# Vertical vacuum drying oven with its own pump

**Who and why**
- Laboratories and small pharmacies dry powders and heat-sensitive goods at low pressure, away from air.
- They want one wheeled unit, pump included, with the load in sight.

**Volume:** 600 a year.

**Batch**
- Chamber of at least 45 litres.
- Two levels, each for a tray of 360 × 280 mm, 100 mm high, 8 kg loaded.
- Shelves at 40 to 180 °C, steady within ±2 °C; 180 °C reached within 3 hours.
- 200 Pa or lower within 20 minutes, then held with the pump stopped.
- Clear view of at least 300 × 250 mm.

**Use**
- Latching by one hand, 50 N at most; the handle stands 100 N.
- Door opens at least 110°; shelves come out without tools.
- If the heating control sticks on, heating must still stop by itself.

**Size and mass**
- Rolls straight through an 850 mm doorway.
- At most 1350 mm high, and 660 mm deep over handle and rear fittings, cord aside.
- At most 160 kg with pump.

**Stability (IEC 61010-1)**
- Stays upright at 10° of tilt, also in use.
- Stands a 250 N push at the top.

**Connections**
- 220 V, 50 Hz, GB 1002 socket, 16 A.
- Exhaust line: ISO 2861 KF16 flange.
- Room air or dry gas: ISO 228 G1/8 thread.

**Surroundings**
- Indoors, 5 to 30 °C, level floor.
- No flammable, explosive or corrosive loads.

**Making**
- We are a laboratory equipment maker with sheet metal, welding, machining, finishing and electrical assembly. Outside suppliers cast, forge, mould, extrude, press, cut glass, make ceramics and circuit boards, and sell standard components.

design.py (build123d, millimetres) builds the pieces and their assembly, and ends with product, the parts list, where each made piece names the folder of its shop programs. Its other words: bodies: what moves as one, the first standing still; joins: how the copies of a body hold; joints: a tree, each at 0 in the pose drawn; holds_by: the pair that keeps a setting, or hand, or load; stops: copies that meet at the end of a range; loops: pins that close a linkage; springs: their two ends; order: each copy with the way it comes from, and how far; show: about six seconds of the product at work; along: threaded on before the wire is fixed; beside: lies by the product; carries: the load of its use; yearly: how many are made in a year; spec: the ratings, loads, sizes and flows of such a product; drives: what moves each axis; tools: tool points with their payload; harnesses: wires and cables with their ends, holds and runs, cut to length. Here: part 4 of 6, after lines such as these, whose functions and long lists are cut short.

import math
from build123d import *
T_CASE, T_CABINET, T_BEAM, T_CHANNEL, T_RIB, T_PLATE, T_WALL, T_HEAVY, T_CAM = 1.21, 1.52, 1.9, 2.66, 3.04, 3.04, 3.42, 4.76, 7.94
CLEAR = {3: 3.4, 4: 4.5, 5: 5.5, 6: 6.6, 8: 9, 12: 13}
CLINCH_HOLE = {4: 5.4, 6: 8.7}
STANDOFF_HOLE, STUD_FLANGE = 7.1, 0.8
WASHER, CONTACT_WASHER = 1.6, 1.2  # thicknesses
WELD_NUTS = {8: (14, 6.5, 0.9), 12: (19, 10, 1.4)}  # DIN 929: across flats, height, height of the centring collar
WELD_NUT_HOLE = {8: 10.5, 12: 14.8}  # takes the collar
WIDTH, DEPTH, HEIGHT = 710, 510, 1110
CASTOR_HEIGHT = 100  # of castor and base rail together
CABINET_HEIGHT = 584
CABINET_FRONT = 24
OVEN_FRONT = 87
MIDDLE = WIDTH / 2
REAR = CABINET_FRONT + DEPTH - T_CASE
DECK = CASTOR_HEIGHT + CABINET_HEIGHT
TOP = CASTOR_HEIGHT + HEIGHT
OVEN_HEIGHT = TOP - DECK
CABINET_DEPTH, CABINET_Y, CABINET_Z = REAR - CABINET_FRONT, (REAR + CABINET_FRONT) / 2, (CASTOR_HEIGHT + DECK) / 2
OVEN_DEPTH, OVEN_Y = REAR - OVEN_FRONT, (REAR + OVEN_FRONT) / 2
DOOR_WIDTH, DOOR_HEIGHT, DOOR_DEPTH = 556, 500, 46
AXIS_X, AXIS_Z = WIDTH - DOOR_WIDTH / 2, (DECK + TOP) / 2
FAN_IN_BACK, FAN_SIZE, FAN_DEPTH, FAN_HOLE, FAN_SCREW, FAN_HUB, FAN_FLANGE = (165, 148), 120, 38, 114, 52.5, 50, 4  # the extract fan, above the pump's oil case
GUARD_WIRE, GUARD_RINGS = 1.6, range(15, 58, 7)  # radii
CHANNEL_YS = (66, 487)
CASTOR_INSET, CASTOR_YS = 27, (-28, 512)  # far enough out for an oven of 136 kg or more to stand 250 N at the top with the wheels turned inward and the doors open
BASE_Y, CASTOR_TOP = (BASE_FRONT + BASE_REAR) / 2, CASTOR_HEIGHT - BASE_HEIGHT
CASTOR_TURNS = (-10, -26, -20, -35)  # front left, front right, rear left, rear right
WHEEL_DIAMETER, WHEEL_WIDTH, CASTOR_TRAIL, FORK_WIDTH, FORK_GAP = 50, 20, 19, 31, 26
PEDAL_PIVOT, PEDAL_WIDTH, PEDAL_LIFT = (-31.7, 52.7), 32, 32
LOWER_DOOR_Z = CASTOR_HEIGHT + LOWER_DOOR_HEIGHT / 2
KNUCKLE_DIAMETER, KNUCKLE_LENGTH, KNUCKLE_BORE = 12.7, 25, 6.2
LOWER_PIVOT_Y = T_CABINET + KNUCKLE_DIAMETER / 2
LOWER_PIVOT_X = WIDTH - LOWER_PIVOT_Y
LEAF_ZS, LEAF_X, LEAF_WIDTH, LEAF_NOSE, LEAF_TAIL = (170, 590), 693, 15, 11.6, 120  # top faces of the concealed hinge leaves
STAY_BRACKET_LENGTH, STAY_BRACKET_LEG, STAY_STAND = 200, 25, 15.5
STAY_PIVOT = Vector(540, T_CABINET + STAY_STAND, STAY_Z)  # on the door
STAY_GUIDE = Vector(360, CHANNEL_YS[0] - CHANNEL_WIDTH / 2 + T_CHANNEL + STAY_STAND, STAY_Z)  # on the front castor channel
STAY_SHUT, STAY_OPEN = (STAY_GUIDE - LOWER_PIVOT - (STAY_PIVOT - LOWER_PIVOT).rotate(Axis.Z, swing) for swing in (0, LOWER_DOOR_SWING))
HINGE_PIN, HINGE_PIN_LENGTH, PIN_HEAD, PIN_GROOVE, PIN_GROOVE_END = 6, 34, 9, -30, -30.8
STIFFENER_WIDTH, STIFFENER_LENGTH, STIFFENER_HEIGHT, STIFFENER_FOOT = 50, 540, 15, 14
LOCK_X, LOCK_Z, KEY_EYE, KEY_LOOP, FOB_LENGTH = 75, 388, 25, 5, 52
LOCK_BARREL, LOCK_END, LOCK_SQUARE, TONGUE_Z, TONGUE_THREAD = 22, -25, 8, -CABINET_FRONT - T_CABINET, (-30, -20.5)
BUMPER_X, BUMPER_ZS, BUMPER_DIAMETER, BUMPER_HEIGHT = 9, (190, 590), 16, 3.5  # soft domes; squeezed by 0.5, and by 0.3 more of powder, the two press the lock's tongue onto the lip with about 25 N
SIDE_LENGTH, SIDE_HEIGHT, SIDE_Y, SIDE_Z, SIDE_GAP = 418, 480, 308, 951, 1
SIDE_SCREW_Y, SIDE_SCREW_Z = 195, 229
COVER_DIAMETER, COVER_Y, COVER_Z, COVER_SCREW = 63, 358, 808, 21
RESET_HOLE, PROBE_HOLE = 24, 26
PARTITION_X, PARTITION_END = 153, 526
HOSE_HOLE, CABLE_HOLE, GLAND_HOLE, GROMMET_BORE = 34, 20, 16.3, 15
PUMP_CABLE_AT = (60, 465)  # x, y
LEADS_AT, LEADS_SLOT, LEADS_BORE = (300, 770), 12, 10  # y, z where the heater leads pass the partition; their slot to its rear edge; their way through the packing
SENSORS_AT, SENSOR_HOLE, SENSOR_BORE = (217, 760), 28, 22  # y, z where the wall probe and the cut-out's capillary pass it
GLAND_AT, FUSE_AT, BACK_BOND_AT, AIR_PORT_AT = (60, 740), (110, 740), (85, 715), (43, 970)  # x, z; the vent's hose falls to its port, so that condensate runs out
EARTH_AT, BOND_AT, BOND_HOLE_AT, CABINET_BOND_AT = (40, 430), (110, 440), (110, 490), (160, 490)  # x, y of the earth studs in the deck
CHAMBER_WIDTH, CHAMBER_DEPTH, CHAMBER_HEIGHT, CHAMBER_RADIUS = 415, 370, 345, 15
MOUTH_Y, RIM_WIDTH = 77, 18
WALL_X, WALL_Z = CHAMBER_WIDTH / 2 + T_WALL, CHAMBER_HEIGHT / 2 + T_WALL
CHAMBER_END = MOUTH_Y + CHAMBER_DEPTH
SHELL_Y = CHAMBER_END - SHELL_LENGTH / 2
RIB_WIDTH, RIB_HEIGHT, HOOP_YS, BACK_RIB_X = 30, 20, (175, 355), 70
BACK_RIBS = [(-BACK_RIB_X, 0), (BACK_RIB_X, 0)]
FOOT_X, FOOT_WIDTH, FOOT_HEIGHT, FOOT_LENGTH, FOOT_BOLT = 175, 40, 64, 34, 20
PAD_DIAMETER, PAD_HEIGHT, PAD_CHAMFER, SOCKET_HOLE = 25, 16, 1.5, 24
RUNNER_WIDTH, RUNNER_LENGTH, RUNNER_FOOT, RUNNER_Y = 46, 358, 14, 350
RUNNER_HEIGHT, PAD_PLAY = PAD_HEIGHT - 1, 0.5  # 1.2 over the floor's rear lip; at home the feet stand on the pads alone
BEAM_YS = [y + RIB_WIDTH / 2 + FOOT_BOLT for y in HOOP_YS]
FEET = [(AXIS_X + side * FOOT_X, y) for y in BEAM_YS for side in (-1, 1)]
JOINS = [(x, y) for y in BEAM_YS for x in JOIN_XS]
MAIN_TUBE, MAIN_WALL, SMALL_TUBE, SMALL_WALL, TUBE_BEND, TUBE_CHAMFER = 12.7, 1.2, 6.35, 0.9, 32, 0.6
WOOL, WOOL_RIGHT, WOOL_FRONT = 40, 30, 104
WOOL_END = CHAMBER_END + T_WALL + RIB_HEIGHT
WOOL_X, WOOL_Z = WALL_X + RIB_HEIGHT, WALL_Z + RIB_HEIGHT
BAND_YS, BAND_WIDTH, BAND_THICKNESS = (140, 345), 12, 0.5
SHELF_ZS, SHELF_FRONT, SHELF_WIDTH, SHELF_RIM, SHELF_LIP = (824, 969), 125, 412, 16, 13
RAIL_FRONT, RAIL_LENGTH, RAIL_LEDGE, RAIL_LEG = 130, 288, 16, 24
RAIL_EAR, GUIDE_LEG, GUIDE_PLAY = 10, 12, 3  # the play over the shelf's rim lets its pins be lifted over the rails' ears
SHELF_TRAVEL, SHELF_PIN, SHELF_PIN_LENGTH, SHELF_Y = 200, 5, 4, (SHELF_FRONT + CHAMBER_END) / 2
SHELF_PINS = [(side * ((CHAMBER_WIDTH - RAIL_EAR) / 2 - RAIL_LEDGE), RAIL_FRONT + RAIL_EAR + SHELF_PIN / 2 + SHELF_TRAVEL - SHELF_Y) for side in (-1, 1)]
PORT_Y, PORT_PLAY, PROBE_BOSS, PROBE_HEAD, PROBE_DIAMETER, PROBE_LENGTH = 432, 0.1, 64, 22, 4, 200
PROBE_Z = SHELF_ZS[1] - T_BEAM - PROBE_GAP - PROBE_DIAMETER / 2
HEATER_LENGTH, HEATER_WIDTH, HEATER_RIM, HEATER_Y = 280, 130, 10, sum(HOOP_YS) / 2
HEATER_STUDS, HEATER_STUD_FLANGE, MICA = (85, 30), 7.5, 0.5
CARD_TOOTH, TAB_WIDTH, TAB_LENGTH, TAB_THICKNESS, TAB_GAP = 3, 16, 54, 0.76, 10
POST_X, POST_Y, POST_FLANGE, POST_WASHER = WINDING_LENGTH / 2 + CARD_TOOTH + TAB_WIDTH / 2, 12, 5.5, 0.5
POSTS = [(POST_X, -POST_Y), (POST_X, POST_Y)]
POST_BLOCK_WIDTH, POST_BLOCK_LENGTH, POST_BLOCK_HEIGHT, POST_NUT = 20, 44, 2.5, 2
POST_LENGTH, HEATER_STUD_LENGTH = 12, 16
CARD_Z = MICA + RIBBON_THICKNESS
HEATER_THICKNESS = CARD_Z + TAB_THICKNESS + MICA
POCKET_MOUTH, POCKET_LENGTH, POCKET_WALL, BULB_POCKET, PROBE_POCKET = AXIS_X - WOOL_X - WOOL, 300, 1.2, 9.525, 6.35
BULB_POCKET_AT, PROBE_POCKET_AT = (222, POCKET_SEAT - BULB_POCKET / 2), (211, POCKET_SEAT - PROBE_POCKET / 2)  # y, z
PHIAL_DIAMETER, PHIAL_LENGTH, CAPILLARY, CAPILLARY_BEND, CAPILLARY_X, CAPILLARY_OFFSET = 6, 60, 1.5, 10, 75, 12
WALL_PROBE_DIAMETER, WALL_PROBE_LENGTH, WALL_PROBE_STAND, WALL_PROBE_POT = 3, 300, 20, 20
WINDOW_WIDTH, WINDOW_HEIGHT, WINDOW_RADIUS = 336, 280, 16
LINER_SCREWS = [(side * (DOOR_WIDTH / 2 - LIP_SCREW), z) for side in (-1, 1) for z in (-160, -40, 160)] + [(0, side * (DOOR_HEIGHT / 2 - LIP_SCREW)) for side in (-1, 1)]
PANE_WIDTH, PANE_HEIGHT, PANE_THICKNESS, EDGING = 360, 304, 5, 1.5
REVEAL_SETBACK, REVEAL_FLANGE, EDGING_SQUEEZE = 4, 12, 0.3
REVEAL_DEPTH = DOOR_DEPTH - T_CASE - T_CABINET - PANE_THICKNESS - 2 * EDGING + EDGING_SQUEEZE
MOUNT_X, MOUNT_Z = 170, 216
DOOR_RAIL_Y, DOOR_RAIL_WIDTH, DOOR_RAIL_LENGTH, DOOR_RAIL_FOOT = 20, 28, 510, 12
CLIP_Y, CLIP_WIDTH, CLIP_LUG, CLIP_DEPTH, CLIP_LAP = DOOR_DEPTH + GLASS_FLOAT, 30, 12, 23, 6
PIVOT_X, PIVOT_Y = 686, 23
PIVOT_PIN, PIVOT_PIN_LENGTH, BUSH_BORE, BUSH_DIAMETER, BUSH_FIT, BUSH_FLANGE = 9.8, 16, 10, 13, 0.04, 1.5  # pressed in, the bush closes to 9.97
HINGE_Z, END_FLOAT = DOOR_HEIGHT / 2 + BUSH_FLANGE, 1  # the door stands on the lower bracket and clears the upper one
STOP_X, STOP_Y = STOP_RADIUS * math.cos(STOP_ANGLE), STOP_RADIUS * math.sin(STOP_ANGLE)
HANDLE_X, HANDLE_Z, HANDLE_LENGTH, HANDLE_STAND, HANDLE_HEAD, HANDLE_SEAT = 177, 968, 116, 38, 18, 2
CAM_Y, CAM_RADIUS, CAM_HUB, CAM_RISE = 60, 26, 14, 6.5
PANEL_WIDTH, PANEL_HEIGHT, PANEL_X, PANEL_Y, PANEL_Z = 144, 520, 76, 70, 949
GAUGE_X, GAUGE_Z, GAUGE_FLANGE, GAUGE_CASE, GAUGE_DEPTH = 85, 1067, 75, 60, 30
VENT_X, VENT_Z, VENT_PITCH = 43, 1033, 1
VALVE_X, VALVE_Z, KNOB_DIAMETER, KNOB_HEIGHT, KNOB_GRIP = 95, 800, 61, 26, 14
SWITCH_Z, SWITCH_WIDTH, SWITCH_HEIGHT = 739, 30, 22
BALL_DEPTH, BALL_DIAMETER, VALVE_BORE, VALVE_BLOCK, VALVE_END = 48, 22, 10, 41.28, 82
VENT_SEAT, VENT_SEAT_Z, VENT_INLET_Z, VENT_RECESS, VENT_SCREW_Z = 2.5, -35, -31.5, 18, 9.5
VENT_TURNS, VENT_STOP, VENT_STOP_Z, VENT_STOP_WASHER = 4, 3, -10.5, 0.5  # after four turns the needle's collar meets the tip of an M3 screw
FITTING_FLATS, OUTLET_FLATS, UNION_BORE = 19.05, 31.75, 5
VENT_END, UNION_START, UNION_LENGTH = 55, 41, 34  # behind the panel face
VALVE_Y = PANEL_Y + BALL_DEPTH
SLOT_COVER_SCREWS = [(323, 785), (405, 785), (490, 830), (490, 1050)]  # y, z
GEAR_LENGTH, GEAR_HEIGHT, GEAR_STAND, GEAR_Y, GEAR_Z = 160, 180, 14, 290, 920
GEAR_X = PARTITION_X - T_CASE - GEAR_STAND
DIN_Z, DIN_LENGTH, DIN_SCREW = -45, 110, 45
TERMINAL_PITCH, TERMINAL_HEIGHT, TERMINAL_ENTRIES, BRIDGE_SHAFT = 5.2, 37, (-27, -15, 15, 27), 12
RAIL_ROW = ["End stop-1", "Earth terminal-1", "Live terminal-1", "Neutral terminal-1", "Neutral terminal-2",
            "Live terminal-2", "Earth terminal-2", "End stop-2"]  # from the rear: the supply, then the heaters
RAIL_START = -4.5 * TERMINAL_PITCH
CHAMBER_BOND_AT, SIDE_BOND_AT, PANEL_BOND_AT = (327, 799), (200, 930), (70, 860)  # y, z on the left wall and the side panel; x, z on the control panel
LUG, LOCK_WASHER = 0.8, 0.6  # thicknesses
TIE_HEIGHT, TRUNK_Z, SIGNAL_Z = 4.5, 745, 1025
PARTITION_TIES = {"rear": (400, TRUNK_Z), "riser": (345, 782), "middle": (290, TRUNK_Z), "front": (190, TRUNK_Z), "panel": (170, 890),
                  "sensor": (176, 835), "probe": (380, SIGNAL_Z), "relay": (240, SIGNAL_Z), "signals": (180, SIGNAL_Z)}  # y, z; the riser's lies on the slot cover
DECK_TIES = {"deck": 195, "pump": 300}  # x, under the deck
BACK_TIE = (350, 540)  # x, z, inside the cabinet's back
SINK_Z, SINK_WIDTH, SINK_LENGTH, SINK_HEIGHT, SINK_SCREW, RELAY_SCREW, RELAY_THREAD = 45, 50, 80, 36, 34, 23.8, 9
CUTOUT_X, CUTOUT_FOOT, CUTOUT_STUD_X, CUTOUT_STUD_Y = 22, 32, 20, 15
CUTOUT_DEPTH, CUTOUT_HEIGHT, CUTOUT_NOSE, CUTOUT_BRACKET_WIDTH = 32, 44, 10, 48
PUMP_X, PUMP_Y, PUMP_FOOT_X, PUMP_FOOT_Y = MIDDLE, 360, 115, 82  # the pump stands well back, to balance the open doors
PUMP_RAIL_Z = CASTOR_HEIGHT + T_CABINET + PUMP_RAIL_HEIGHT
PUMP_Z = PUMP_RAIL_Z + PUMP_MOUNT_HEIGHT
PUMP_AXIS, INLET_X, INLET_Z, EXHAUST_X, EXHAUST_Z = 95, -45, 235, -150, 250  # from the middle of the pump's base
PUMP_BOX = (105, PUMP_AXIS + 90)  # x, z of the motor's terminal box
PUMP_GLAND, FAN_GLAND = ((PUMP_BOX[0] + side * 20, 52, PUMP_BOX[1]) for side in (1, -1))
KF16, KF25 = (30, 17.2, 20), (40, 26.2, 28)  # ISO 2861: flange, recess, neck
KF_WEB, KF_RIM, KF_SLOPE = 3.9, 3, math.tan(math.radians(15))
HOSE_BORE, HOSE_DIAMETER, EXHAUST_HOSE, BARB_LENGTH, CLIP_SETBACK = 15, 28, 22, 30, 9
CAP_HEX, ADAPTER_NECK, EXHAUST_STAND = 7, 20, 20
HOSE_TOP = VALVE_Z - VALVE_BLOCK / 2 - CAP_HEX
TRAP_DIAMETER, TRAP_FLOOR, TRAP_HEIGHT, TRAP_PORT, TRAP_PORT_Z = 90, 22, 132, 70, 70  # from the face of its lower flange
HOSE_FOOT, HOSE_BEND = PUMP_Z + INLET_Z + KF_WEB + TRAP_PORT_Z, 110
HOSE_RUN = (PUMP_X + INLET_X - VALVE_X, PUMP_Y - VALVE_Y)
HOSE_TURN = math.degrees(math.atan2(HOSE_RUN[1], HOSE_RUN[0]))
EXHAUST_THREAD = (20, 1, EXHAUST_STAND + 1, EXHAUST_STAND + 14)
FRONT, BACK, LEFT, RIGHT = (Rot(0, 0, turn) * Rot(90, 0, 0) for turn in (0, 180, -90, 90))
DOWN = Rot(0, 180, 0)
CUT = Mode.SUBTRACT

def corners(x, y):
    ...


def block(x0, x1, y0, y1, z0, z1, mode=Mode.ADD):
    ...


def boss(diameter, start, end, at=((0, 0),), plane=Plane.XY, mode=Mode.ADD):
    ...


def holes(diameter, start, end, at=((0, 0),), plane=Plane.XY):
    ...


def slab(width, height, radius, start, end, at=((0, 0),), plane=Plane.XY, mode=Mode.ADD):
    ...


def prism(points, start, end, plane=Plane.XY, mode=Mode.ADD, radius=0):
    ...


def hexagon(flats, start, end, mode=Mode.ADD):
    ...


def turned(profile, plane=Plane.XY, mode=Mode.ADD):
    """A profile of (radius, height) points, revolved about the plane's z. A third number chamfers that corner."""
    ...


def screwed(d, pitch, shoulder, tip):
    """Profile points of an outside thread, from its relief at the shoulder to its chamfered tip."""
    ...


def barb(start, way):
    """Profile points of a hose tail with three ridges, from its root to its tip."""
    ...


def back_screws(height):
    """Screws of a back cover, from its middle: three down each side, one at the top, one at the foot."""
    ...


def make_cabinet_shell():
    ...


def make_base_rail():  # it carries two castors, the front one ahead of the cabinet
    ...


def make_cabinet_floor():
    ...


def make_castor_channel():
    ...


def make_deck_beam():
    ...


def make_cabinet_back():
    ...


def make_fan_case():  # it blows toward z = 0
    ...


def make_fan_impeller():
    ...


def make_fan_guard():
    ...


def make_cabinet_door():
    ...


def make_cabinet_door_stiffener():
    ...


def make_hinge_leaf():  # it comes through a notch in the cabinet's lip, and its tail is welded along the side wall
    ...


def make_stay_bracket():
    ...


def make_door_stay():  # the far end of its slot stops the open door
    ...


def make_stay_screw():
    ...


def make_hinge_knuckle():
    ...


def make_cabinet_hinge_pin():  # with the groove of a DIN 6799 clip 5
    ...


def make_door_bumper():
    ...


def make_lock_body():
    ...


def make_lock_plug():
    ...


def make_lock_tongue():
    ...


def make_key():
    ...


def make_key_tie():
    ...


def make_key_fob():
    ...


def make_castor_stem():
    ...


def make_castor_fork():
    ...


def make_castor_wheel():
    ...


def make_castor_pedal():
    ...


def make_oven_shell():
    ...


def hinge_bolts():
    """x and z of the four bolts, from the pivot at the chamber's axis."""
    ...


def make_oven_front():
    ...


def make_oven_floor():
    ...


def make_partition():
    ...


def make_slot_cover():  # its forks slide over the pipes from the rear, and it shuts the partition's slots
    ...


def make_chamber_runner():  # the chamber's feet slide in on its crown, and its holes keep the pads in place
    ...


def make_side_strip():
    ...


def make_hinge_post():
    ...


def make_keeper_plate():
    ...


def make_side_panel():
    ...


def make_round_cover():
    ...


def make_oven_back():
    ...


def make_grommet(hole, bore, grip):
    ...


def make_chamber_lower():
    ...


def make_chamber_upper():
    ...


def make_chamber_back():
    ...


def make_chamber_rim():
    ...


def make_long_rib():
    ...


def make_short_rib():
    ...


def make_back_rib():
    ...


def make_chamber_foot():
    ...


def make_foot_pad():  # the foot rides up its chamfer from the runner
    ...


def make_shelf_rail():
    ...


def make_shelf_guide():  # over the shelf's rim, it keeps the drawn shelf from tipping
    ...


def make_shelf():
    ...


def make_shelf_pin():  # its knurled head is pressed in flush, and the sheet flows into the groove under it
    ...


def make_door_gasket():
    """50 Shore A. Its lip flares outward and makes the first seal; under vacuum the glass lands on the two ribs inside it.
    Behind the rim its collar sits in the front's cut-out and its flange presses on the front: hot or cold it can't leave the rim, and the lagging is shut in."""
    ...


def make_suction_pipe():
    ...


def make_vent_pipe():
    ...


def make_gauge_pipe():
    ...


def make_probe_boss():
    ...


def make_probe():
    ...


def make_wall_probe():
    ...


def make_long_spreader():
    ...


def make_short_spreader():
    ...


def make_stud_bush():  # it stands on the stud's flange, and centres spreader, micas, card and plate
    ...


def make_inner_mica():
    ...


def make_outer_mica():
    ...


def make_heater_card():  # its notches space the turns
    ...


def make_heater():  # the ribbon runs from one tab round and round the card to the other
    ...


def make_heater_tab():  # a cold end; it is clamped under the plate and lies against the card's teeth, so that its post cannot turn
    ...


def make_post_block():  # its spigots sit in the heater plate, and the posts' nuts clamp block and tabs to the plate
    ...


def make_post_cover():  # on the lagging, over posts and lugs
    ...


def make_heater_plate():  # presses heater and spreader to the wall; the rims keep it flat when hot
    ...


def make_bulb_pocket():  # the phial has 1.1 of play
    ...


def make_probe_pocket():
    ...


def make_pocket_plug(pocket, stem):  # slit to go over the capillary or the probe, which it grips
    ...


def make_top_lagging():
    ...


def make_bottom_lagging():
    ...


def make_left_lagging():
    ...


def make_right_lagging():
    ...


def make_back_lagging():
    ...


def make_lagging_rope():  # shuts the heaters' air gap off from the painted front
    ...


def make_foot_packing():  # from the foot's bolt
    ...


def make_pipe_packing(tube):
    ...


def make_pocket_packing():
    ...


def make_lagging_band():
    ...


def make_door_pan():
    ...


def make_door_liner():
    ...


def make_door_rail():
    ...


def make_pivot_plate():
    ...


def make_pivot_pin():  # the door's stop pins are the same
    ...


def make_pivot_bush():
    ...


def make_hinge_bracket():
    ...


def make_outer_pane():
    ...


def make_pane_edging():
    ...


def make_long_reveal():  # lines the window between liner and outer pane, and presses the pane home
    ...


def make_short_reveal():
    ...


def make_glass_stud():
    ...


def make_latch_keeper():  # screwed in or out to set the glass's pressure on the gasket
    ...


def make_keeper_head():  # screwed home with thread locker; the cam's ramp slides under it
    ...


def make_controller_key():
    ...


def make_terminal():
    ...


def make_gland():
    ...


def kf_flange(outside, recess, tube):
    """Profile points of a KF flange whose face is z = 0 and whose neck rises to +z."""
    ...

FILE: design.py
def make_pump():  # a bought unit, of which only the outside is drawn
    axis = Plane.YZ.shift_origin((0, 0, PUMP_AXIS))
    with BuildPart() as pump:
        slab(2 * PUMP_FOOT_X + 40, 2 * PUMP_FOOT_Y + 26, 10, 0, 6)  # base
        holes(CLEAR[6], 0, 6, corners(PUMP_FOOT_X, PUMP_FOOT_Y))
        block(-110, 110, -45, 45, 6, 40)
        slab(124, 150, 22, -232, -75, plane=axis)  # oil case
        for z in (-36, -18, 0, 18, 36):
            slab(134, 5, 0, -222, -85, [(0, z)], axis)
        boss(34, 60, 72, [(-160, PUMP_AXIS)], Plane.XZ)  # sight glass, toward the cabinet's door
        boss(16, 50, 86, [(-208, PUMP_AXIS - 56)], Plane.XZ)  # drain cock, with its spout over the tray
        boss(8, PUMP_AXIS - 72, PUMP_AXIS - 56, [(-208, -76)])
        boss(22, PUMP_AXIS + 75, PUMP_AXIS + 85, [(-208, 0)])  # filler
        slab(134, 160, 26, -75, -15, plane=axis)  # stator housing
        boss(18, PUMP_AXIS + 80, PUMP_AXIS + 98, [(INLET_X, -30)])  # gas ballast
        turned([(0, -15), (56, -15), (56, 20), (70, 20), (70, 30), (60, 30), (60, 180), (69, 180), (69, 228), (58, 240), (0, 240)], axis)  # motor
        with BuildSketch(axis.offset(36)):
            with PolarLocations(63, 24, 7.5):
                Rectangle(10, 3)
        extrude(amount=138)
        holes(126, 200, 226, plane=axis)  # room for the fan
        holes(14.2, -10, 200, plane=axis)
        slab(70, 5, 2, 226, 240, [(0, 11 * k) for k in range(-3, 4)], axis, CUT)
        slab(84, 76, 6, PUMP_AXIS + 50, PUMP_AXIS + 108, [(PUMP_BOX[0], 0)])  # terminal box with capacitor and switch
        slab(20, 14, 1, 38, 42, [PUMP_BOX], Plane.XZ)
        boss(16, -PUMP_GLAND[1], -38, [PUMP_GLAND[::2], FAN_GLAND[::2]], Plane.XZ)
        inlet = Plane((INLET_X, 0, INLET_Z), (1, 0, 0), (0, 0, -1))
        turned([*kf_flange(*KF25), (14, 62), (0, 62)], inlet)  # KF25 flange
        holes(22, 0, 70, plane=inlet)
        turned([(0, 165), (14, 165), (14, 185), (32, 188), (32, 266), (26, 272), (0, 272)], Plane.XY.shift_origin((EXHAUST_X, 0, 0)))  # oil mist filter
        outlet = Plane((EXHAUST_X, 0, EXHAUST_Z), (1, 0, 0), (0, 1, 0))
        turned([(0, 20), (11, 20), (11, 36), *barb(36, 1), (0, 36 + BARB_LENGTH)], outlet)
        holes(VALVE_BORE, 10, 70, plane=outlet)
    return pump.part


def make_pump_rotor():
    with BuildPart() as rotor:
        boss(14, -10, 220)
        boss(110, 204, 206)
        with BuildSketch(Plane.XY.offset(206)):
            with PolarLocations(34, 8):
                Rectangle(40, 2)
        extrude(amount=16)
    return rotor.part


def make_kf_ring():  # KF25 centring ring
    with BuildPart() as ring:
        turned([(12, -3.95), (13, -3.95), (13, -KF_WEB / 2), (14, -KF_WEB / 2), (14, KF_WEB / 2), (13, KF_WEB / 2), (13, 3.95), (12, 3.95)])
    return ring.part


def clamp_half():
    """Half of a KF25 clamp, toward +y, with its hinge lug and its screw lug."""
    bore, root = (KF_WEB / 2 + KF_RIM + (20 - r) * KF_SLOPE for r in (15.5, 22.2))
    turned([(15.5, -8), (26, -8), (26, 8), (15.5, 8), (15.5, bore), (22.2, root), (22.2, -root), (15.5, -bore)])
    block(-30, 30, -30, 0.5, -8, 8, CUT)
    block(-34, -23, 0, 8, -8, 8)
    block(23, 37, 0.5, 10, -8, 8)
    holes(5, -10, 0, [(31, 0)], Plane.XZ)


def make_kf_clamp_jaw():
    with BuildPart() as jaw:
        clamp_half()
    return jaw.part


def make_kf_clamp():
    with BuildPart() as clamp:
        clamp_half()
        boss(5, -24, 10, [(31, 0)], Plane.XZ)
        boss(10, -20, -10, [(31, 0)], Plane.XZ)
        slab(26, 12, 4, -2, 2, [(31, 22)])  # wing nut
    return clamp.part


def make_inlet_trap():  # condensate stays in the pot, and the gas leaves by the standpipe
    r, port = TRAP_DIAMETER / 2, Plane((-TRAP_PORT, 0, TRAP_PORT_Z), (0, 1, 0), (1, 0, 0))
    with BuildPart() as trap:
        turned([*kf_flange(*KF25), (14, TRAP_FLOOR), (r, TRAP_FLOOR, 4), (r, TRAP_HEIGHT - 3), (r + 3, TRAP_HEIGHT - 3), (r + 3, TRAP_HEIGHT), (0, TRAP_HEIGHT)])  # KF25 flanges
        turned([*kf_flange(*KF25), (14, TRAP_PORT), (0, TRAP_PORT)], port)
        boss(12, 0, r + 8, [(0, TRAP_FLOOR + 11)], Plane.XZ)  # drain plug
        turned([(14, TRAP_FLOOR + 1.5), (r - 1.5, TRAP_FLOOR + 1.5, 3), (r - 1.5, TRAP_HEIGHT), (0, TRAP_HEIGHT), (0, TRAP_HEIGHT - 20), (14, TRAP_HEIGHT - 20)], mode=CUT)
        holes(24, 0, TRAP_HEIGHT)
        holes(24, 0, TRAP_PORT - r + 6, plane=port)
    return trap.part


def make_trap_lid():
    r = TRAP_DIAMETER / 2 + 3
    with BuildPart() as lid:
        turned([(0, 0), (r, 0), (r, -3), (r + 1.5, -3), (r + 1.5, 2, 1), (0, 2)])
        for turn in (0, 120, 240):  # toggle clips
            prism([(r - 5, 2), (r + 1, 2), (r + 1, -3), (r - 3, -3), (r - 3, -6), (r, -6), (r, -28), (r + 3, -28), (r + 4, 3.5), (r - 5, 3.5)], -5, 5, Plane.XZ.rotated((0, 0, turn)))
    return lid.part


def make_hose_adapter():  # KF25 flange
    bore, (centre, *face) = VALVE_BORE / 2, kf_flange(*KF25)
    with BuildPart() as adapter:
        turned([(bore, centre[1], 0.5), *face, (14, ADAPTER_NECK, 0.5), *barb(ADAPTER_NECK, 1), (bore, ADAPTER_NECK + BARB_LENGTH, 0.3)])
    return adapter.part


def make_exhaust_port():  # KF16 flange
    bore, (centre, *face), (d, _, land, tip) = VALVE_BORE / 2, kf_flange(*KF16), EXHAUST_THREAD
    with BuildPart() as port:
        turned([(bore, centre[1], 0.5), *face, (10, EXHAUST_STAND - 4), (15, EXHAUST_STAND - 4), (15, EXHAUST_STAND, 0.3), (d / 2, EXHAUST_STAND), (d / 2, land),
                *screwed(*EXHAUST_THREAD), *barb(tip, 1), (bore, tip + BARB_LENGTH, 0.3)])
    return port.part


def make_vacuum_hose():
    run, drop = math.hypot(*HOSE_RUN) - TRAP_PORT - KF_WEB - ADAPTER_NECK, HOSE_TOP - HOSE_FOOT
    with BuildPart() as hose:
        with BuildLine(Plane.XZ):
            FilletPolyline((0, 0), (0, -drop), (run, -drop), radius=HOSE_BEND)
        with BuildSketch():
            Circle(HOSE_DIAMETER / 2)
            Circle(HOSE_BORE / 2, mode=CUT)
        sweep()
    return hose.part


def make_hose_clip(diameter):
    with BuildPart() as clip:
        boss(diameter + 1.4, -4.5, 4.5)
        boss(8, -9, 13, [(diameter / 2 + 4, 0)], Plane.XZ)
        holes(diameter - 0.4, -5, 5)
    return clip.part


# ================================================================ standard parts
NUTS = {4: (7, 3.2), 5: (8, 4.7), 6: (10, 5.2), 8: (13, 6.8), 12: (18, 10.8)}  # across flats, height


def make_ring(bore, outside, height):
    with BuildPart() as ring:
        boss(outside, 0, height)
        holes(bore, 0, height)
    return ring.part


def make_pin(diameter, length):
    with BuildPart() as pin:
        boss(diameter, 0, length)
        chamfer(pin.edges().sort_by(Axis.Z)[-1 if length > 0 else 0], min(diameter, abs(length)) / 10)
    return pin.part


def make_weld_stud(size, length, flange):
    with BuildPart() as stud:
        boss(flange, 0, STUD_FLANGE)
        boss(size, 0, length)
    return stud.part


def make_o_ring(bore, cord):
    with BuildPart() as ring:
        Torus((bore + cord) / 2, cord / 2)
    return ring.part


def make_pan_screw(size, length):
    head, height = {3: (5.6, 2.4), 4: (8, 3.1), 5: (9.5, 3.7)}[size]
    with BuildPart() as screw:
        boss(head, 0, height)
        fillet(screw.edges().sort_by(Axis.Z)[-1], 0.55 * height)
        boss(size, -length, 0)
        slab(size, size / 5, 0, height / 3, height, mode=CUT)
        slab(size / 5, size, 0, height / 3, height, mode=CUT)
    return screw.part


def make_bolt(size, length):
    with BuildPart() as bolt:
        hexagon(NUTS[size][0], 0, {6: 4, 8: 5.3}[size])
        boss(size, -length, 0)
    return bolt.part


def make_nut(size, flats=None, height=None, collar=0):
    flats, height = (flats, height) if flats else NUTS[size]
    with BuildPart() as nut:
        hexagon(flats, 0, height)
        if collar:
            boss(0.9 * flats, height, height + collar)
        holes(size, 0, height + collar)
    return nut.part


def make_flange_nut():  # DIN 6923 M6
    with BuildPart() as nut:
        turned([(0, 0), (7.1, 0), (7.1, 1.1), (4.5, 2.2), (0, 2.2)])
        hexagon(NUTS[6][0], 0, 6)
        holes(6, 0, 6)
    return nut.part


def make_weld_nut(size):
    flats, height, collar = WELD_NUTS[size]
    with BuildPart() as nut:
        hexagon(flats, 0, height)
        boss(WELD_NUT_HOLE[size] - 0.1, -collar, 0)
        holes(size, -collar, height)
    return nut.part


def make_clinch_nut(size):
    body, height = {4: (7.9, 2), 6: (11, 4)}[size]
    with BuildPart() as nut:
        boss(body, 0, height)
        boss(CLINCH_HOLE[size], -0.9, 0)
        holes(size, -0.9, height)
    return nut.part


def make_spacer(length):
    with BuildPart() as spacer:
        hexagon(5, 0, length)
        boss(3, -5.5, 0)
        holes(3, length - 8, length)
    return spacer.part


def make_e_clip():
    with BuildPart() as clip:
        boss(11, 0, 0.7)
        holes(5, 0, 0.7)
        block(0, 6, -2.05, 2.05, 0, 0.7, CUT)
    return clip.part


# ================================================================ places
def on(frame, points, z=0, turn=Rot()):
    return [frame * Pos(x, y, z) * turn for x, y in points]


def copies(piece, places, z=0):
    return [place * Pos(0, 0, z) * piece for place in places]


def on_rail(piece):
    return [place for name, place in TERMINALS.items() if name.startswith(piece)]


CASTOR_POINTS = [(x, y) for y in CASTOR_YS for x in (CASTOR_INSET, WIDTH - CASTOR_INSET)]
CASTORS = [Pos(x, y) * Rot(0, 0, turn) for (x, y), turn in zip(CASTOR_POINTS, CASTOR_TURNS)]
WHEELS = [castor * Pos(0, -CASTOR_TRAIL, WHEEL_DIAMETER / 2) * RIGHT for castor in CASTORS]
PEDALS = [castor * Pos(0, *PEDAL_PIVOT) * LEFT for castor in CASTORS[:2]]
MOUNTS = [(AXIS_X + x, AXIS_Z + z) for x, z in corners(MOUNT_X, MOUNT_Z)]
WALLS = [Pos(AXIS_X, HEATER_Y, AXIS_Z) * Rot(0, turn, 0) * Pos(0, 0, WALL_X if turn % 180 else WALL_Z) for turn in (0, 90, 180, 270)]
HEATERS = [wall * Pos(0, 0, T_PLATE) for wall in (WALLS[0] * Rot(0, 0, 180), *WALLS[1:])]
PLATE_TOP = HEATER_THICKNESS + T_CABINET
HEATER_POSTS, POST_LUG = [place for heater in HEATERS for place in on(heater, POSTS)], PLATE_TOP + POST_BLOCK_HEIGHT + POST_NUT
PROBE = Pos(AXIS_X - CHAMBER_WIDTH / 2, PORT_Y, PROBE_Z) * LEFT
WALL_PROBE = Pos(POCKET_MOUTH - WALL_PROBE_STAND, *PROBE_POCKET_AT) * LEFT

VENT_ELBOW = Pos(VENT_X, PANEL_Y - VENT_INLET_Z, VENT_Z - FITTING_FLATS / 2) * Rot(0, 0, -90) * DOWN
EXTRACT_FAN = Pos(MIDDLE, REAR, CABINET_Z) * BACK * Pos(*FAN_IN_BACK)
GEAR = Pos(GEAR_X, GEAR_Y, GEAR_Z) * LEFT
RELAY = GEAR * Pos(0, SINK_Z, SINK_HEIGHT)
TERMINALS = {name: GEAR * Pos(RAIL_START + k * TERMINAL_PITCH, DIN_Z) for k, name in enumerate(RAIL_ROW)}
CUTOUT = Pos(CUTOUT_X + T_BEAM, COVER_Y, COVER_Z) * LEFT
CAPILLARY_ROOT = (CUTOUT * Pos(CAPILLARY_OFFSET, 0, -CUTOUT_DEPTH)).position
POWER_SWITCH = Pos(PANEL_X, PANEL_Y, SWITCH_Z) * FRONT
CORD_GLAND, FUSE, AIR_PORT = (Pos(x, REAR + T_CASE, z) * BACK for x, z in (GLAND_AT, FUSE_AT, AIR_PORT_AT))
DECK_GLAND = Pos(*PUMP_CABLE_AT, DECK - T_CABINET) * DOWN
TIES = {**{name: Pos(PARTITION_X - T_CASE * (2 if name == "riser" else 1), *at) * LEFT for name, at in PARTITION_TIES.items()},
        **{name: Pos(x, PUMP_CABLE_AT[1], DECK - T_CABINET) * DOWN for name, x in DECK_TIES.items()},
        "bracket": Pos(CUTOUT_X + T_BEAM, COVER_Y, TRUNK_Z) * RIGHT, "back": Pos(BACK_TIE[0], REAR, BACK_TIE[1]) * FRONT}
# The seat of each earth lug. The cord's lies lowest on its stud, under a nut of its own.
LOWER_LUG = DECK + T_CASE
UPPER_LUG = LOWER_LUG + LUG + LOCK_WASHER + NUTS[5][1]
LUGS = {"cord": Pos(*EARTH_AT, LOWER_LUG), "rail": Pos(*EARTH_AT, UPPER_LUG), "to cabinet": Pos(*BOND_AT, LOWER_LUG), "to back": Pos(*BOND_AT, UPPER_LUG),
        "cabinet": Pos(*CABINET_BOND_AT, DECK - T_CABINET) * DOWN, "back": Pos(BACK_BOND_AT[0], REAR, BACK_BOND_AT[1]) * FRONT,
        "chamber": Pos(AXIS_X - WALL_X - STUD_FLANGE, *CHAMBER_BOND_AT) * LEFT, "panel": Pos(PANEL_BOND_AT[0], PANEL_Y + T_CASE + STUD_FLANGE, PANEL_BOND_AT[1]) * BACK,
        "side": Pos(T_CASE + STUD_FLANGE, *SIDE_BOND_AT) * RIGHT}
TRAP = Pos(PUMP_X + INLET_X, PUMP_Y, PUMP_Z + INLET_Z + KF_WEB) * Rot(0, 0, HOSE_TURN)

if __name__ == "__main__":
    cabinet_floor = CASTOR_HEIGHT + T_CABINET
    oven_floor = DECK + T_CASE
    cabinet_back = Pos(MIDDLE, REAR, CABINET_Z) * BACK
    oven_back = Pos(MIDDLE, REAR, AXIS_Z) * BACK
    fan_corners = corners(FAN_SCREW, FAN_SCREW)
    leaves = [Pos(LOWER_PIVOT_X, LOWER_PIVOT_Y, z) for z in LEAF_ZS]
    stay_pins = [Pos(STAY_PIVOT), Pos(STAY_GUIDE)]
    lock = Pos(LOCK_X, 0, LOCK_Z) * FRONT
    side = Pos(0, SIDE_Y, SIDE_Z) * LEFT
    side_screws = corners(SIDE_SCREW_Y, SIDE_SCREW_Z)
    cover = Pos(0, COVER_Y, COVER_Z) * LEFT
    inside_front = OVEN_FRONT + T_CASE
    hinge_post = Pos(PIVOT_X, inside_front, AXIS_Z) * BACK
    keeper = Pos(HANDLE_X, 0, HANDLE_Z - CAM_RADIUS)
    mouth = Pos(AXIS_X, MOUTH_Y, AXIS_Z) * FRONT
    chamber_back = Pos(AXIS_X, CHAMBER_END, AXIS_Z) * BACK
    heater_studs = [place for wall in WALLS for place in on(wall, corners(*HEATER_STUDS))]
    hoops = [(0, y - HEATER_Y) for y in HOOP_YS]
    left_wall = AXIS_X - CHAMBER_WIDTH / 2
    partition, left_board = Pos(PARTITION_X, 0) * RIGHT, Pos(POCKET_MOUTH, 0) * RIGHT
    pocket, probe_pocket = (Pos(POCKET_MOUTH, *at) * RIGHT for at in (BULB_POCKET_AT, PROBE_POCKET_AT))
    shelves = [Pos(AXIS_X, SHELF_Y, z) for z in SHELF_ZS]
    shelf_sides = [Pos(AXIS_X, RAIL_FRONT + RAIL_LENGTH / 2, z) * Rot(0, 0, turn) * Pos(-CHAMBER_WIDTH / 2, 0) for z in SHELF_ZS for turn in (0, 180)]
    door = Pos(AXIS_X, 0, AXIS_Z) * FRONT
    pivots = [Pos(PIVOT_X, PIVOT_Y, AXIS_Z) * way * Pos(0, 0, DOOR_HEIGHT / 2) for way in (DOWN, Rot())]
    hinges = [pivots[0], pivots[1] * Pos(0, 0, END_FLOAT)]
    reveals = [Pos(AXIS_X, DOOR_DEPTH - T_CASE - REVEAL_DEPTH / 2, AXIS_Z) * Rot(0, turn, 0) * Pos(0, 0, (WINDOW_WIDTH if turn % 180 else WINDOW_HEIGHT) / 2) for turn in (0, 90, 180, 270)]
    glass_studs = [Pos(x, DOOR_RAIL_Y, z) * BACK for x, z in MOUNTS]
    clips = [Pos(x, CLIP_Y, z) * FRONT * Rot(0, 0, 180 * (z < AXIS_Z)) for x, z in MOUNTS]
    latch = Pos(HANDLE_X, 0, HANDLE_Z) * FRONT
    panel, gauge, vent, valve, controller = (Pos(x, PANEL_Y, z) * FRONT for x, z in (
        (PANEL_X, PANEL_Z), (GAUGE_X, GAUGE_Z), (VENT_X, VENT_Z), (VALVE_X, VALVE_Z), (PANEL_X, AXIS_Z)))
    small_couplings = [gauge * Pos(0, 0, -UNION_START - UNION_LENGTH), vent * Pos(0, 0, -VENT_END)]
    large_coupling = valve * Pos(0, 0, -VALVE_END)
    vent_stop = Pos(VENT_X, PANEL_Y - VENT_STOP_Z, VENT_Z + FITTING_FLATS / 2)
    ball = Pos(VALVE_X, VALVE_Y, VALVE_Z)
    cutout_studs = [Pos(CUTOUT_X + CUTOUT_STUD_X, COVER_Y + way * CUTOUT_STUD_Y, DECK) for way in (-1, 1)]
    pump = Pos(PUMP_X, PUMP_Y, PUMP_Z)
    pump_feet = on(Pos(PUMP_X, PUMP_Y, PUMP_RAIL_Z), corners(PUMP_FOOT_X, PUMP_FOOT_Y))
    flanges = [pump * Pos(INLET_X, 0, INLET_Z + KF_WEB / 2), TRAP * Pos(-TRAP_PORT - KF_WEB / 2, 0, TRAP_PORT_Z) * Rot(0, -90, 0)]
    exhaust = Pos(PUMP_X + EXHAUST_X, 0, PUMP_Z + EXHAUST_Z) * BACK

    screw_4, clinch_4, clinch_6 = make_pan_screw(4, 8), make_clinch_nut(4), make_clinch_nut(6)
    washer_6, washer_8, weld_nut = make_ring(6.4, 12, WASHER), make_ring(8.4, 16, WASHER), make_weld_nut(8)
    lock_nut_6, thin_nut_20, terminal, key = make_nut(6, collar=1.8), make_nut(20, 24, 6), make_terminal(), make_controller_key()

    assembly = Compound(children=[
        Pos(MIDDLE, CABINET_Y, DECK) * make_cabinet_shell(),  # Cabinet shell-1
        Pos(MIDDLE, CABINET_Y, CASTOR_HEIGHT) * make_cabinet_floor(),  # Cabinet floor-1
        *copies(make_castor_channel(), [Pos(MIDDLE, y, cabinet_floor) for y in CHANNEL_YS]),  # Castor channel
        *copies(make_base_rail(), [Pos(x, BASE_Y, CASTOR_TOP) for x, _ in CASTOR_POINTS[:2]]),  # Base rail
        *copies(make_deck_beam(), [Pos(MIDDLE, y, DECK - T_CABINET) for y in BEAM_YS]),  # Deck beam
        cabinet_back * make_cabinet_back(),  # Cabinet back-1
        *copies(clinch_4, on(cabinet_back, back_screws(CABINET_HEIGHT), -T_CABINET, DOWN)),  # Cabinet back nut
        *copies(screw_4, on(cabinet_back, back_screws(CABINET_HEIGHT), T_CASE)),  # Cabinet back screw
        EXTRACT_FAN * make_fan_case(),  # Fan case-1
        EXTRACT_FAN * make_fan_impeller(),  # Fan impeller-1
        *copies(make_fan_guard(), [EXTRACT_FAN * Pos(0, 0, z) for z in (T_CASE, -FAN_DEPTH - GUARD_WIRE)]),  # Fan guard
        *copies(make_pan_screw(4, 16), on(EXTRACT_FAN, fan_corners, T_CASE + GUARD_WIRE) + on(EXTRACT_FAN, fan_corners, -FAN_DEPTH - GUARD_WIRE, DOWN)),  # Fan screw
        *copies(make_nut(4, collar=1.8), on(EXTRACT_FAN, fan_corners, -FAN_FLANGE, DOWN) + on(EXTRACT_FAN, fan_corners, FAN_FLANGE - FAN_DEPTH)),  # Fan nut
        *copies(make_castor_stem(), CASTORS),  # Castor stem
        *copies(make_castor_fork(), CASTORS),  # Castor fork
        *copies(make_castor_wheel(), WHEELS),  # Castor wheel
        *copies(make_castor_pedal(), [castor * Pos(0, *PEDAL_PIVOT) * Rot(-k * PEDAL_LIFT, 0, 0) * Pos(0, *PEDAL_PIVOT).inverse() for k, castor in enumerate(CASTORS[:2])]),  # Castor pedal
        *copies(make_weld_nut(12), CASTORS, CASTOR_TOP + T_PLATE),  # Castor nut
        Pos(MIDDLE, 0, LOWER_DOOR_Z) * FRONT * make_cabinet_door(),  # Cabinet door-1
        Pos(MIDDLE, T_CABINET + STIFFENER_HEIGHT, LOWER_DOOR_Z) * BACK * make_cabinet_door_stiffener(),  # Cabinet door stiffener-1
        *copies(make_hinge_leaf(), leaves),  # Hinge leaf
        *copies(washer_6, leaves),  # Hinge washer
        *copies(make_hinge_knuckle(), leaves, WASHER),  # Hinge knuckle
        *copies(make_cabinet_hinge_pin(), leaves, WASHER + KNUCKLE_LENGTH),  # Cabinet hinge pin
        *copies(make_e_clip(), leaves, WASHER + KNUCKLE_LENGTH + PIN_GROOVE_END + 0.05),  # Hinge clip
        *copies(make_stay_bracket(), [place * Pos(0, STAY_BRACKET_LEG / 2 - STAY_STAND) for place in stay_pins]),  # Stay bracket
        stay_pins[0] * Plane((0, 0, 0), STAY_SHUT).location * make_door_stay(),  # Door stay-1
        *copies(make_stay_screw(), stay_pins),  # Stay screw
        *copies(lock_nut_6, [place * DOWN for place in stay_pins], T_PLATE),  # Stay nut
        *copies(make_door_bumper(), [Pos(BUMPER_X, CABINET_FRONT, z) * FRONT for z in BUMPER_ZS]),  # Door bumper
        lock * make_lock_body(),  # Lock body-1
        lock * Pos(0, 0, -T_CABINET) * DOWN * make_nut(LOCK_BARREL, 27, 5),  # Lock nut-1
        lock * make_lock_plug(),  # Lock plug-1
        lock * Pos(0, 0, TONGUE_Z - T_HEAVY) * make_lock_tongue(),  # Lock tongue-1
        lock * Pos(0, 0, TONGUE_Z - T_HEAVY) * DOWN * make_ring(5.1, 16, CONTACT_WASHER),  # Tongue washer-1
        lock * Pos(0, 0, TONGUE_Z - T_HEAVY - CONTACT_WASHER) * DOWN * make_pan_screw(5, 8),  # Tongue screw-1
        lock * make_key(),  # Key-1
        lock * Pos(0, -KEY_LOOP, KEY_EYE) * make_key_tie(),  # Key tie-1
        Pos(LOCK_X, -KEY_EYE, LOCK_Z - 2 * KEY_LOOP) * make_key_fob(),  # Key fob-1

        Pos(MIDDLE, OVEN_Y, TOP) * make_oven_shell(),  # Oven shell-1
        Pos(MIDDLE, OVEN_FRONT, AXIS_Z - T_CASE / 2) * FRONT * make_oven_front(),  # Oven front-1
        Pos(MIDDLE, OVEN_Y + T_CASE / 2, DECK) * make_oven_floor(),  # Oven floor-1
        Pos(PARTITION_X, (inside_front + PARTITION_END) / 2, AXIS_Z) * RIGHT * make_partition(),  # Partition-1
        side * Pos(0, SIDE_SCREW_Z, -2 * T_CASE) * make_side_strip(),  # Side strip-1
        hinge_post * make_hinge_post(),  # Hinge post-1
        *copies(clinch_6, on(hinge_post, hinge_bolts(), T_PLATE)),  # Hinge post nut
        keeper * BACK * Pos(0, 0, inside_front) * make_keeper_plate(),  # Keeper plate-1
        keeper * BACK * Pos(0, 0, inside_front + T_PLATE) * make_weld_nut(12),  # Keeper weld nut-1
        keeper * Pos(0, CAM_Y) * FRONT * make_latch_keeper(),  # Latch keeper-1
        keeper * Pos(0, CAM_Y) * FRONT * make_keeper_head(),  # Keeper head-1
        keeper * Pos(0, OVEN_FRONT) * FRONT * make_nut(12),  # Keeper lock nut-1
        side * make_side_panel(),  # Side panel-1
        *copies(clinch_4, on(side, side_screws, -2 * T_CASE, DOWN)),  # Side nut
        *copies(screw_4, on(side, side_screws)),  # Side screw
        cover * make_round_cover(),  # Round cover-1
        cover * Pos(0, COVER_SCREW, -T_CASE) * DOWN * clinch_4,  # Round cover nut-1
        cover * Pos(0, COVER_SCREW, T_BEAM) * screw_4,  # Round cover screw-1
        oven_back * make_oven_back(),  # Oven back-1
        *copies(clinch_4, on(oven_back, back_screws(OVEN_HEIGHT), -T_CASE, DOWN)),  # Oven back nut
        *copies(screw_4, on(oven_back, back_screws(OVEN_HEIGHT), T_CASE)),  # Oven back screw
        *copies(weld_nut, on(Pos(), JOINS, oven_floor)),  # Deck nut
        *copies(washer_8, on(Pos(), JOINS, DECK - T_CABINET - T_BEAM, DOWN)),  # Deck washer
        *copies(make_bolt(8, 16), on(Pos(), JOINS, DECK - T_CABINET - T_BEAM, DOWN), WASHER),  # Deck bolt
        Pos(VALVE_X, VALVE_Y, DECK - T_CABINET) * make_grommet(HOSE_HOLE, HOSE_DIAMETER, T_CABINET + T_CASE),  # Hose grommet-1
        DECK_GLAND * make_gland(),  # Deck gland-1
        Pos(*PUMP_CABLE_AT, oven_floor) * make_nut(16, 22, 5),  # Deck gland nut-1
        Pos(PARTITION_X, *LEADS_AT) * LEFT * make_grommet(CABLE_HOLE, GROMMET_BORE, T_CASE),  # Partition grommet-1
        Pos(PARTITION_X, *SENSORS_AT) * LEFT * make_grommet(SENSOR_HOLE, SENSOR_BORE, T_CASE),  # Sensor grommet-1
        Pos(PARTITION_X, PORT_Y, PROBE_Z) * LEFT * make_grommet(PROBE_HOLE, GROMMET_BORE, T_CASE),  # Probe grommet-1
        partition * Pos(PORT_Y, AXIS_Z, -T_CASE) * make_slot_cover(),  # Slot cover-1
        *copies(clinch_4, on(partition, SLOT_COVER_SCREWS)),  # Slot cover nut
        *copies(screw_4, on(partition, SLOT_COVER_SCREWS, -2 * T_CASE, DOWN)),  # Slot cover screw
        *copies(make_chamber_runner(), [Pos(x, RUNNER_Y, oven_floor + RUNNER_HEIGHT) for x, _ in FEET[:2]]),  # Chamber runner

        Pos(AXIS_X, SHELL_Y, AXIS_Z - WALL_Z) * make_chamber_lower(),  # Chamber lower-1
        Pos(AXIS_X, SHELL_Y, AXIS_Z + WALL_Z) * make_chamber_upper(),  # Chamber upper-1
        chamber_back * make_chamber_back(),  # Chamber back-1
        mouth * make_chamber_rim(),  # Chamber rim-1
        *copies(make_long_rib(), [place for wall in WALLS[::2] for place in on(wall, hoops, RIB_HEIGHT)]),  # Long rib
        *copies(make_short_rib(), [place for wall in WALLS[1::2] for place in on(wall, hoops, RIB_HEIGHT)]),  # Short rib
        *copies(make_back_rib(), on(chamber_back, BACK_RIBS, T_WALL + RIB_HEIGHT, Rot(0, 0, 90))),  # Back rib
        *copies(make_chamber_foot(), on(Pos(0, FOOT_LENGTH / 2 - FOOT_BOLT), FEET, oven_floor + PAD_HEIGHT)),  # Chamber foot
        *copies(weld_nut, on(Pos(), FEET, oven_floor + PAD_HEIGHT + T_PLATE)),  # Foot nut
        *copies(make_foot_pad(), on(Pos(), FEET, oven_floor)),  # Foot pad
        *copies(washer_8, on(Pos(), FEET, DECK, DOWN)),  # Foot washer
        *copies(make_bolt(8, 30), on(Pos(), FEET, DECK, DOWN), WASHER),  # Foot bolt
        *copies(make_shelf_rail(), [place * Pos(RAIL_LEDGE / 2, 0) for place in shelf_sides], -T_BEAM),  # Shelf rail
        *copies(make_shelf_guide(), [place * Pos(GUIDE_LEG / 2, 0) for place in shelf_sides], SHELF_RIM + GUIDE_PLAY),  # Shelf guide
        *copies(make_shelf(), shelves),  # Shelf
        *copies(make_shelf_pin(), [place for shelf in shelves for place in on(shelf, SHELF_PINS)]),  # Shelf pin
        mouth * make_door_gasket(),  # Door gasket-1
        Pos(left_wall, PORT_Y, VALVE_Z) * make_suction_pipe(),  # Suction pipe-1
        Pos(left_wall, PORT_Y, VENT_Z) * make_vent_pipe(),  # Vent pipe-1
        Pos(left_wall, PORT_Y, GAUGE_Z) * make_gauge_pipe(),  # Gauge pipe-1
        PROBE * make_probe_boss(),  # Probe boss-1
        PROBE * Pos(0, 0, PROBE_BOSS) * make_ring(8.2, 12, 1),  # Probe washer-1
        PROBE * Pos(0, 0, PROBE_BOSS + 1) * make_probe(),  # Probe-1
        *copies(make_long_spreader(), WALLS[::2]),  # Long spreader
        *copies(make_short_spreader(), WALLS[1::2]),  # Short spreader
        *copies(make_stud_bush(), heater_studs, STUD_FLANGE),  # Stud bush
        *copies(make_inner_mica(), HEATERS),  # Inner mica
        *copies(make_heater_card(), HEATERS, CARD_Z),  # Heater card
        *copies(make_heater(), HEATERS, CARD_Z),  # Heater
        *copies(make_heater_tab(), [heater * Pos(POST_X, way * (TAB_GAP + TAB_LENGTH) / 2) for heater in HEATERS for way in (-1, 1)], CARD_Z),  # Heater tab
        *copies(make_weld_stud(4, POST_LENGTH, POST_FLANGE), HEATER_POSTS, CARD_Z + TAB_THICKNESS),  # Heater post
        *copies(make_outer_mica(), HEATERS, HEATER_THICKNESS - MICA),  # Outer mica
        *copies(make_post_block(), [heater * Pos(POST_X, 0) for heater in HEATERS], PLATE_TOP),  # Post block
        *copies(make_post_cover(), [heater * Pos(POST_X, 0) for heater in HEATERS], RIB_HEIGHT - T_PLATE - MICA),  # Post cover
        *copies(make_nut(4, NUTS[4][0], POST_NUT), HEATER_POSTS, PLATE_TOP + POST_BLOCK_HEIGHT),  # Post nut
        *copies(make_ring(4.3, 8, POST_WASHER), HEATER_POSTS, POST_LUG + LUG),  # Lead washer
        *copies(make_nut(4), HEATER_POSTS, POST_LUG + LUG + POST_WASHER),  # Lead nut
        *copies(make_heater_plate(), HEATERS, HEATER_THICKNESS),  # Heater plate
        *copies(make_weld_stud(6, HEATER_STUD_LENGTH, HEATER_STUD_FLANGE), heater_studs),  # Heater stud
        *copies(make_flange_nut(), heater_studs, T_PLATE + PLATE_TOP),  # Heater nut
        pocket * make_bulb_pocket(),  # Bulb pocket-1
        pocket * make_pocket_plug(BULB_POCKET, CAPILLARY),  # Pocket plug-1
        probe_pocket * make_probe_pocket(),  # Probe pocket-1
        probe_pocket * make_pocket_plug(PROBE_POCKET, WALL_PROBE_DIAMETER),  # Probe plug-1
        WALL_PROBE * make_wall_probe(),  # Wall probe-1
        Pos(AXIS_X, WOOL_FRONT, AXIS_Z + WOOL_Z) * make_top_lagging(),  # Top lagging-1
        Pos(AXIS_X, WOOL_FRONT, AXIS_Z - WOOL_Z - WOOL) * make_bottom_lagging(),  # Bottom lagging-1
        Pos(AXIS_X - WOOL_X - WOOL, WOOL_FRONT, AXIS_Z) * RIGHT * make_left_lagging(),  # Left lagging-1
        Pos(AXIS_X + WOOL_X, WOOL_FRONT, AXIS_Z) * RIGHT * make_right_lagging(),  # Right lagging-1
        Pos(AXIS_X, WOOL_END + WOOL, AXIS_Z) * FRONT * make_back_lagging(),  # Back lagging-1
        Pos(AXIS_X, WOOL_FRONT, AXIS_Z) * BACK * make_lagging_rope(),  # Lagging rope-1
        *copies(make_foot_packing(), on(Pos(), FEET, AXIS_Z - WOOL_Z - WOOL)),  # Foot packing
        *copies(make_pipe_packing(MAIN_TUBE), on(left_board, [(PORT_Y, VALVE_Z), (PORT_Y, PROBE_Z)])),  # Large pipe packing
        *copies(make_pipe_packing(SMALL_TUBE), on(left_board, [(PORT_Y, VENT_Z), (PORT_Y, GAUGE_Z)])),  # Small pipe packing
        left_board * Pos(SENSORS_AT[0], AXIS_Z - WOOL_Z) * make_pocket_packing(),  # Pocket packing-1
        left_board * Pos(*LEADS_AT) * make_ring(LEADS_BORE, CABLE_HOLE, WOOL),  # Lead packing-1
        *copies(make_lagging_band(), [Pos(AXIS_X, y, AXIS_Z) for y in BAND_YS]),  # Lagging band
        *copies(make_pin(5, 50), on(chamber_back, BACK_RIBS, T_WALL + RIB_HEIGHT)),  # Lagging pin
        *copies(make_ring(5, 38, 0.5), on(chamber_back, BACK_RIBS, T_WALL + RIB_HEIGHT + WOOL)),  # Lagging clip

        door * make_door_pan(),  # Door pan-1
        door * Pos(0, 0, -DOOR_DEPTH) * make_door_liner(),  # Door liner-1
        *copies(clinch_4, on(door, LINER_SCREWS, T_CASE + T_CABINET - DOOR_DEPTH)),  # Liner nut
        *copies(screw_4, on(door, LINER_SCREWS, -DOOR_DEPTH, DOWN)),  # Liner screw
        *copies(make_door_rail(), [Pos(AXIS_X, DOOR_RAIL_Y, AXIS_Z + way * MOUNT_Z) * BACK * Rot(0, 0, 90) for way in (-1, 1)]),  # Door rail
        *copies(clinch_6, [place * DOWN for place in glass_studs], T_CABINET),  # Door rail nut
        *copies(make_pivot_plate(), [Pos(PIVOT_X, PIVOT_Y, AXIS_Z - T_HEAVY / 2 + way * ((DOOR_HEIGHT - T_HEAVY) / 2 - T_CABINET)) for way in (-1, 1)]),  # Pivot plate
        *copies(make_pivot_bush(), pivots),  # Pivot bush
        *copies(make_pivot_pin(), [Pos(STOP_X, STOP_Y) * place for place in pivots], BUSH_FLANGE + T_HEAVY),  # Door stop pin
        *copies(make_hinge_bracket(), hinges, BUSH_FLANGE),  # Hinge bracket
        *copies(make_pivot_pin(), hinges, BUSH_FLANGE + T_HEAVY),  # Pivot pin
        *copies(washer_6, on(hinge_post, hinge_bolts(), -T_CASE - T_HEAVY, DOWN)),  # Hinge bolt washer
        *copies(make_bolt(6, 16), on(hinge_post, hinge_bolts(), -T_CASE - T_HEAVY, DOWN), WASHER),  # Hinge bolt
        door * Pos(0, 0, -T_CABINET - EDGING - PANE_THICKNESS) * make_outer_pane(),  # Outer pane-1
        door * Pos(0, 0, -T_CABINET - EDGING - PANE_THICKNESS) * make_pane_edging(),  # Pane edging-1
        *copies(make_long_reveal(), reveals[::2], REVEAL_SETBACK),  # Long reveal
        *copies(make_short_reveal(), reveals[1::2], REVEAL_SETBACK),  # Short reveal
        *copies(make_glass_stud(), glass_studs),  # Glass stud
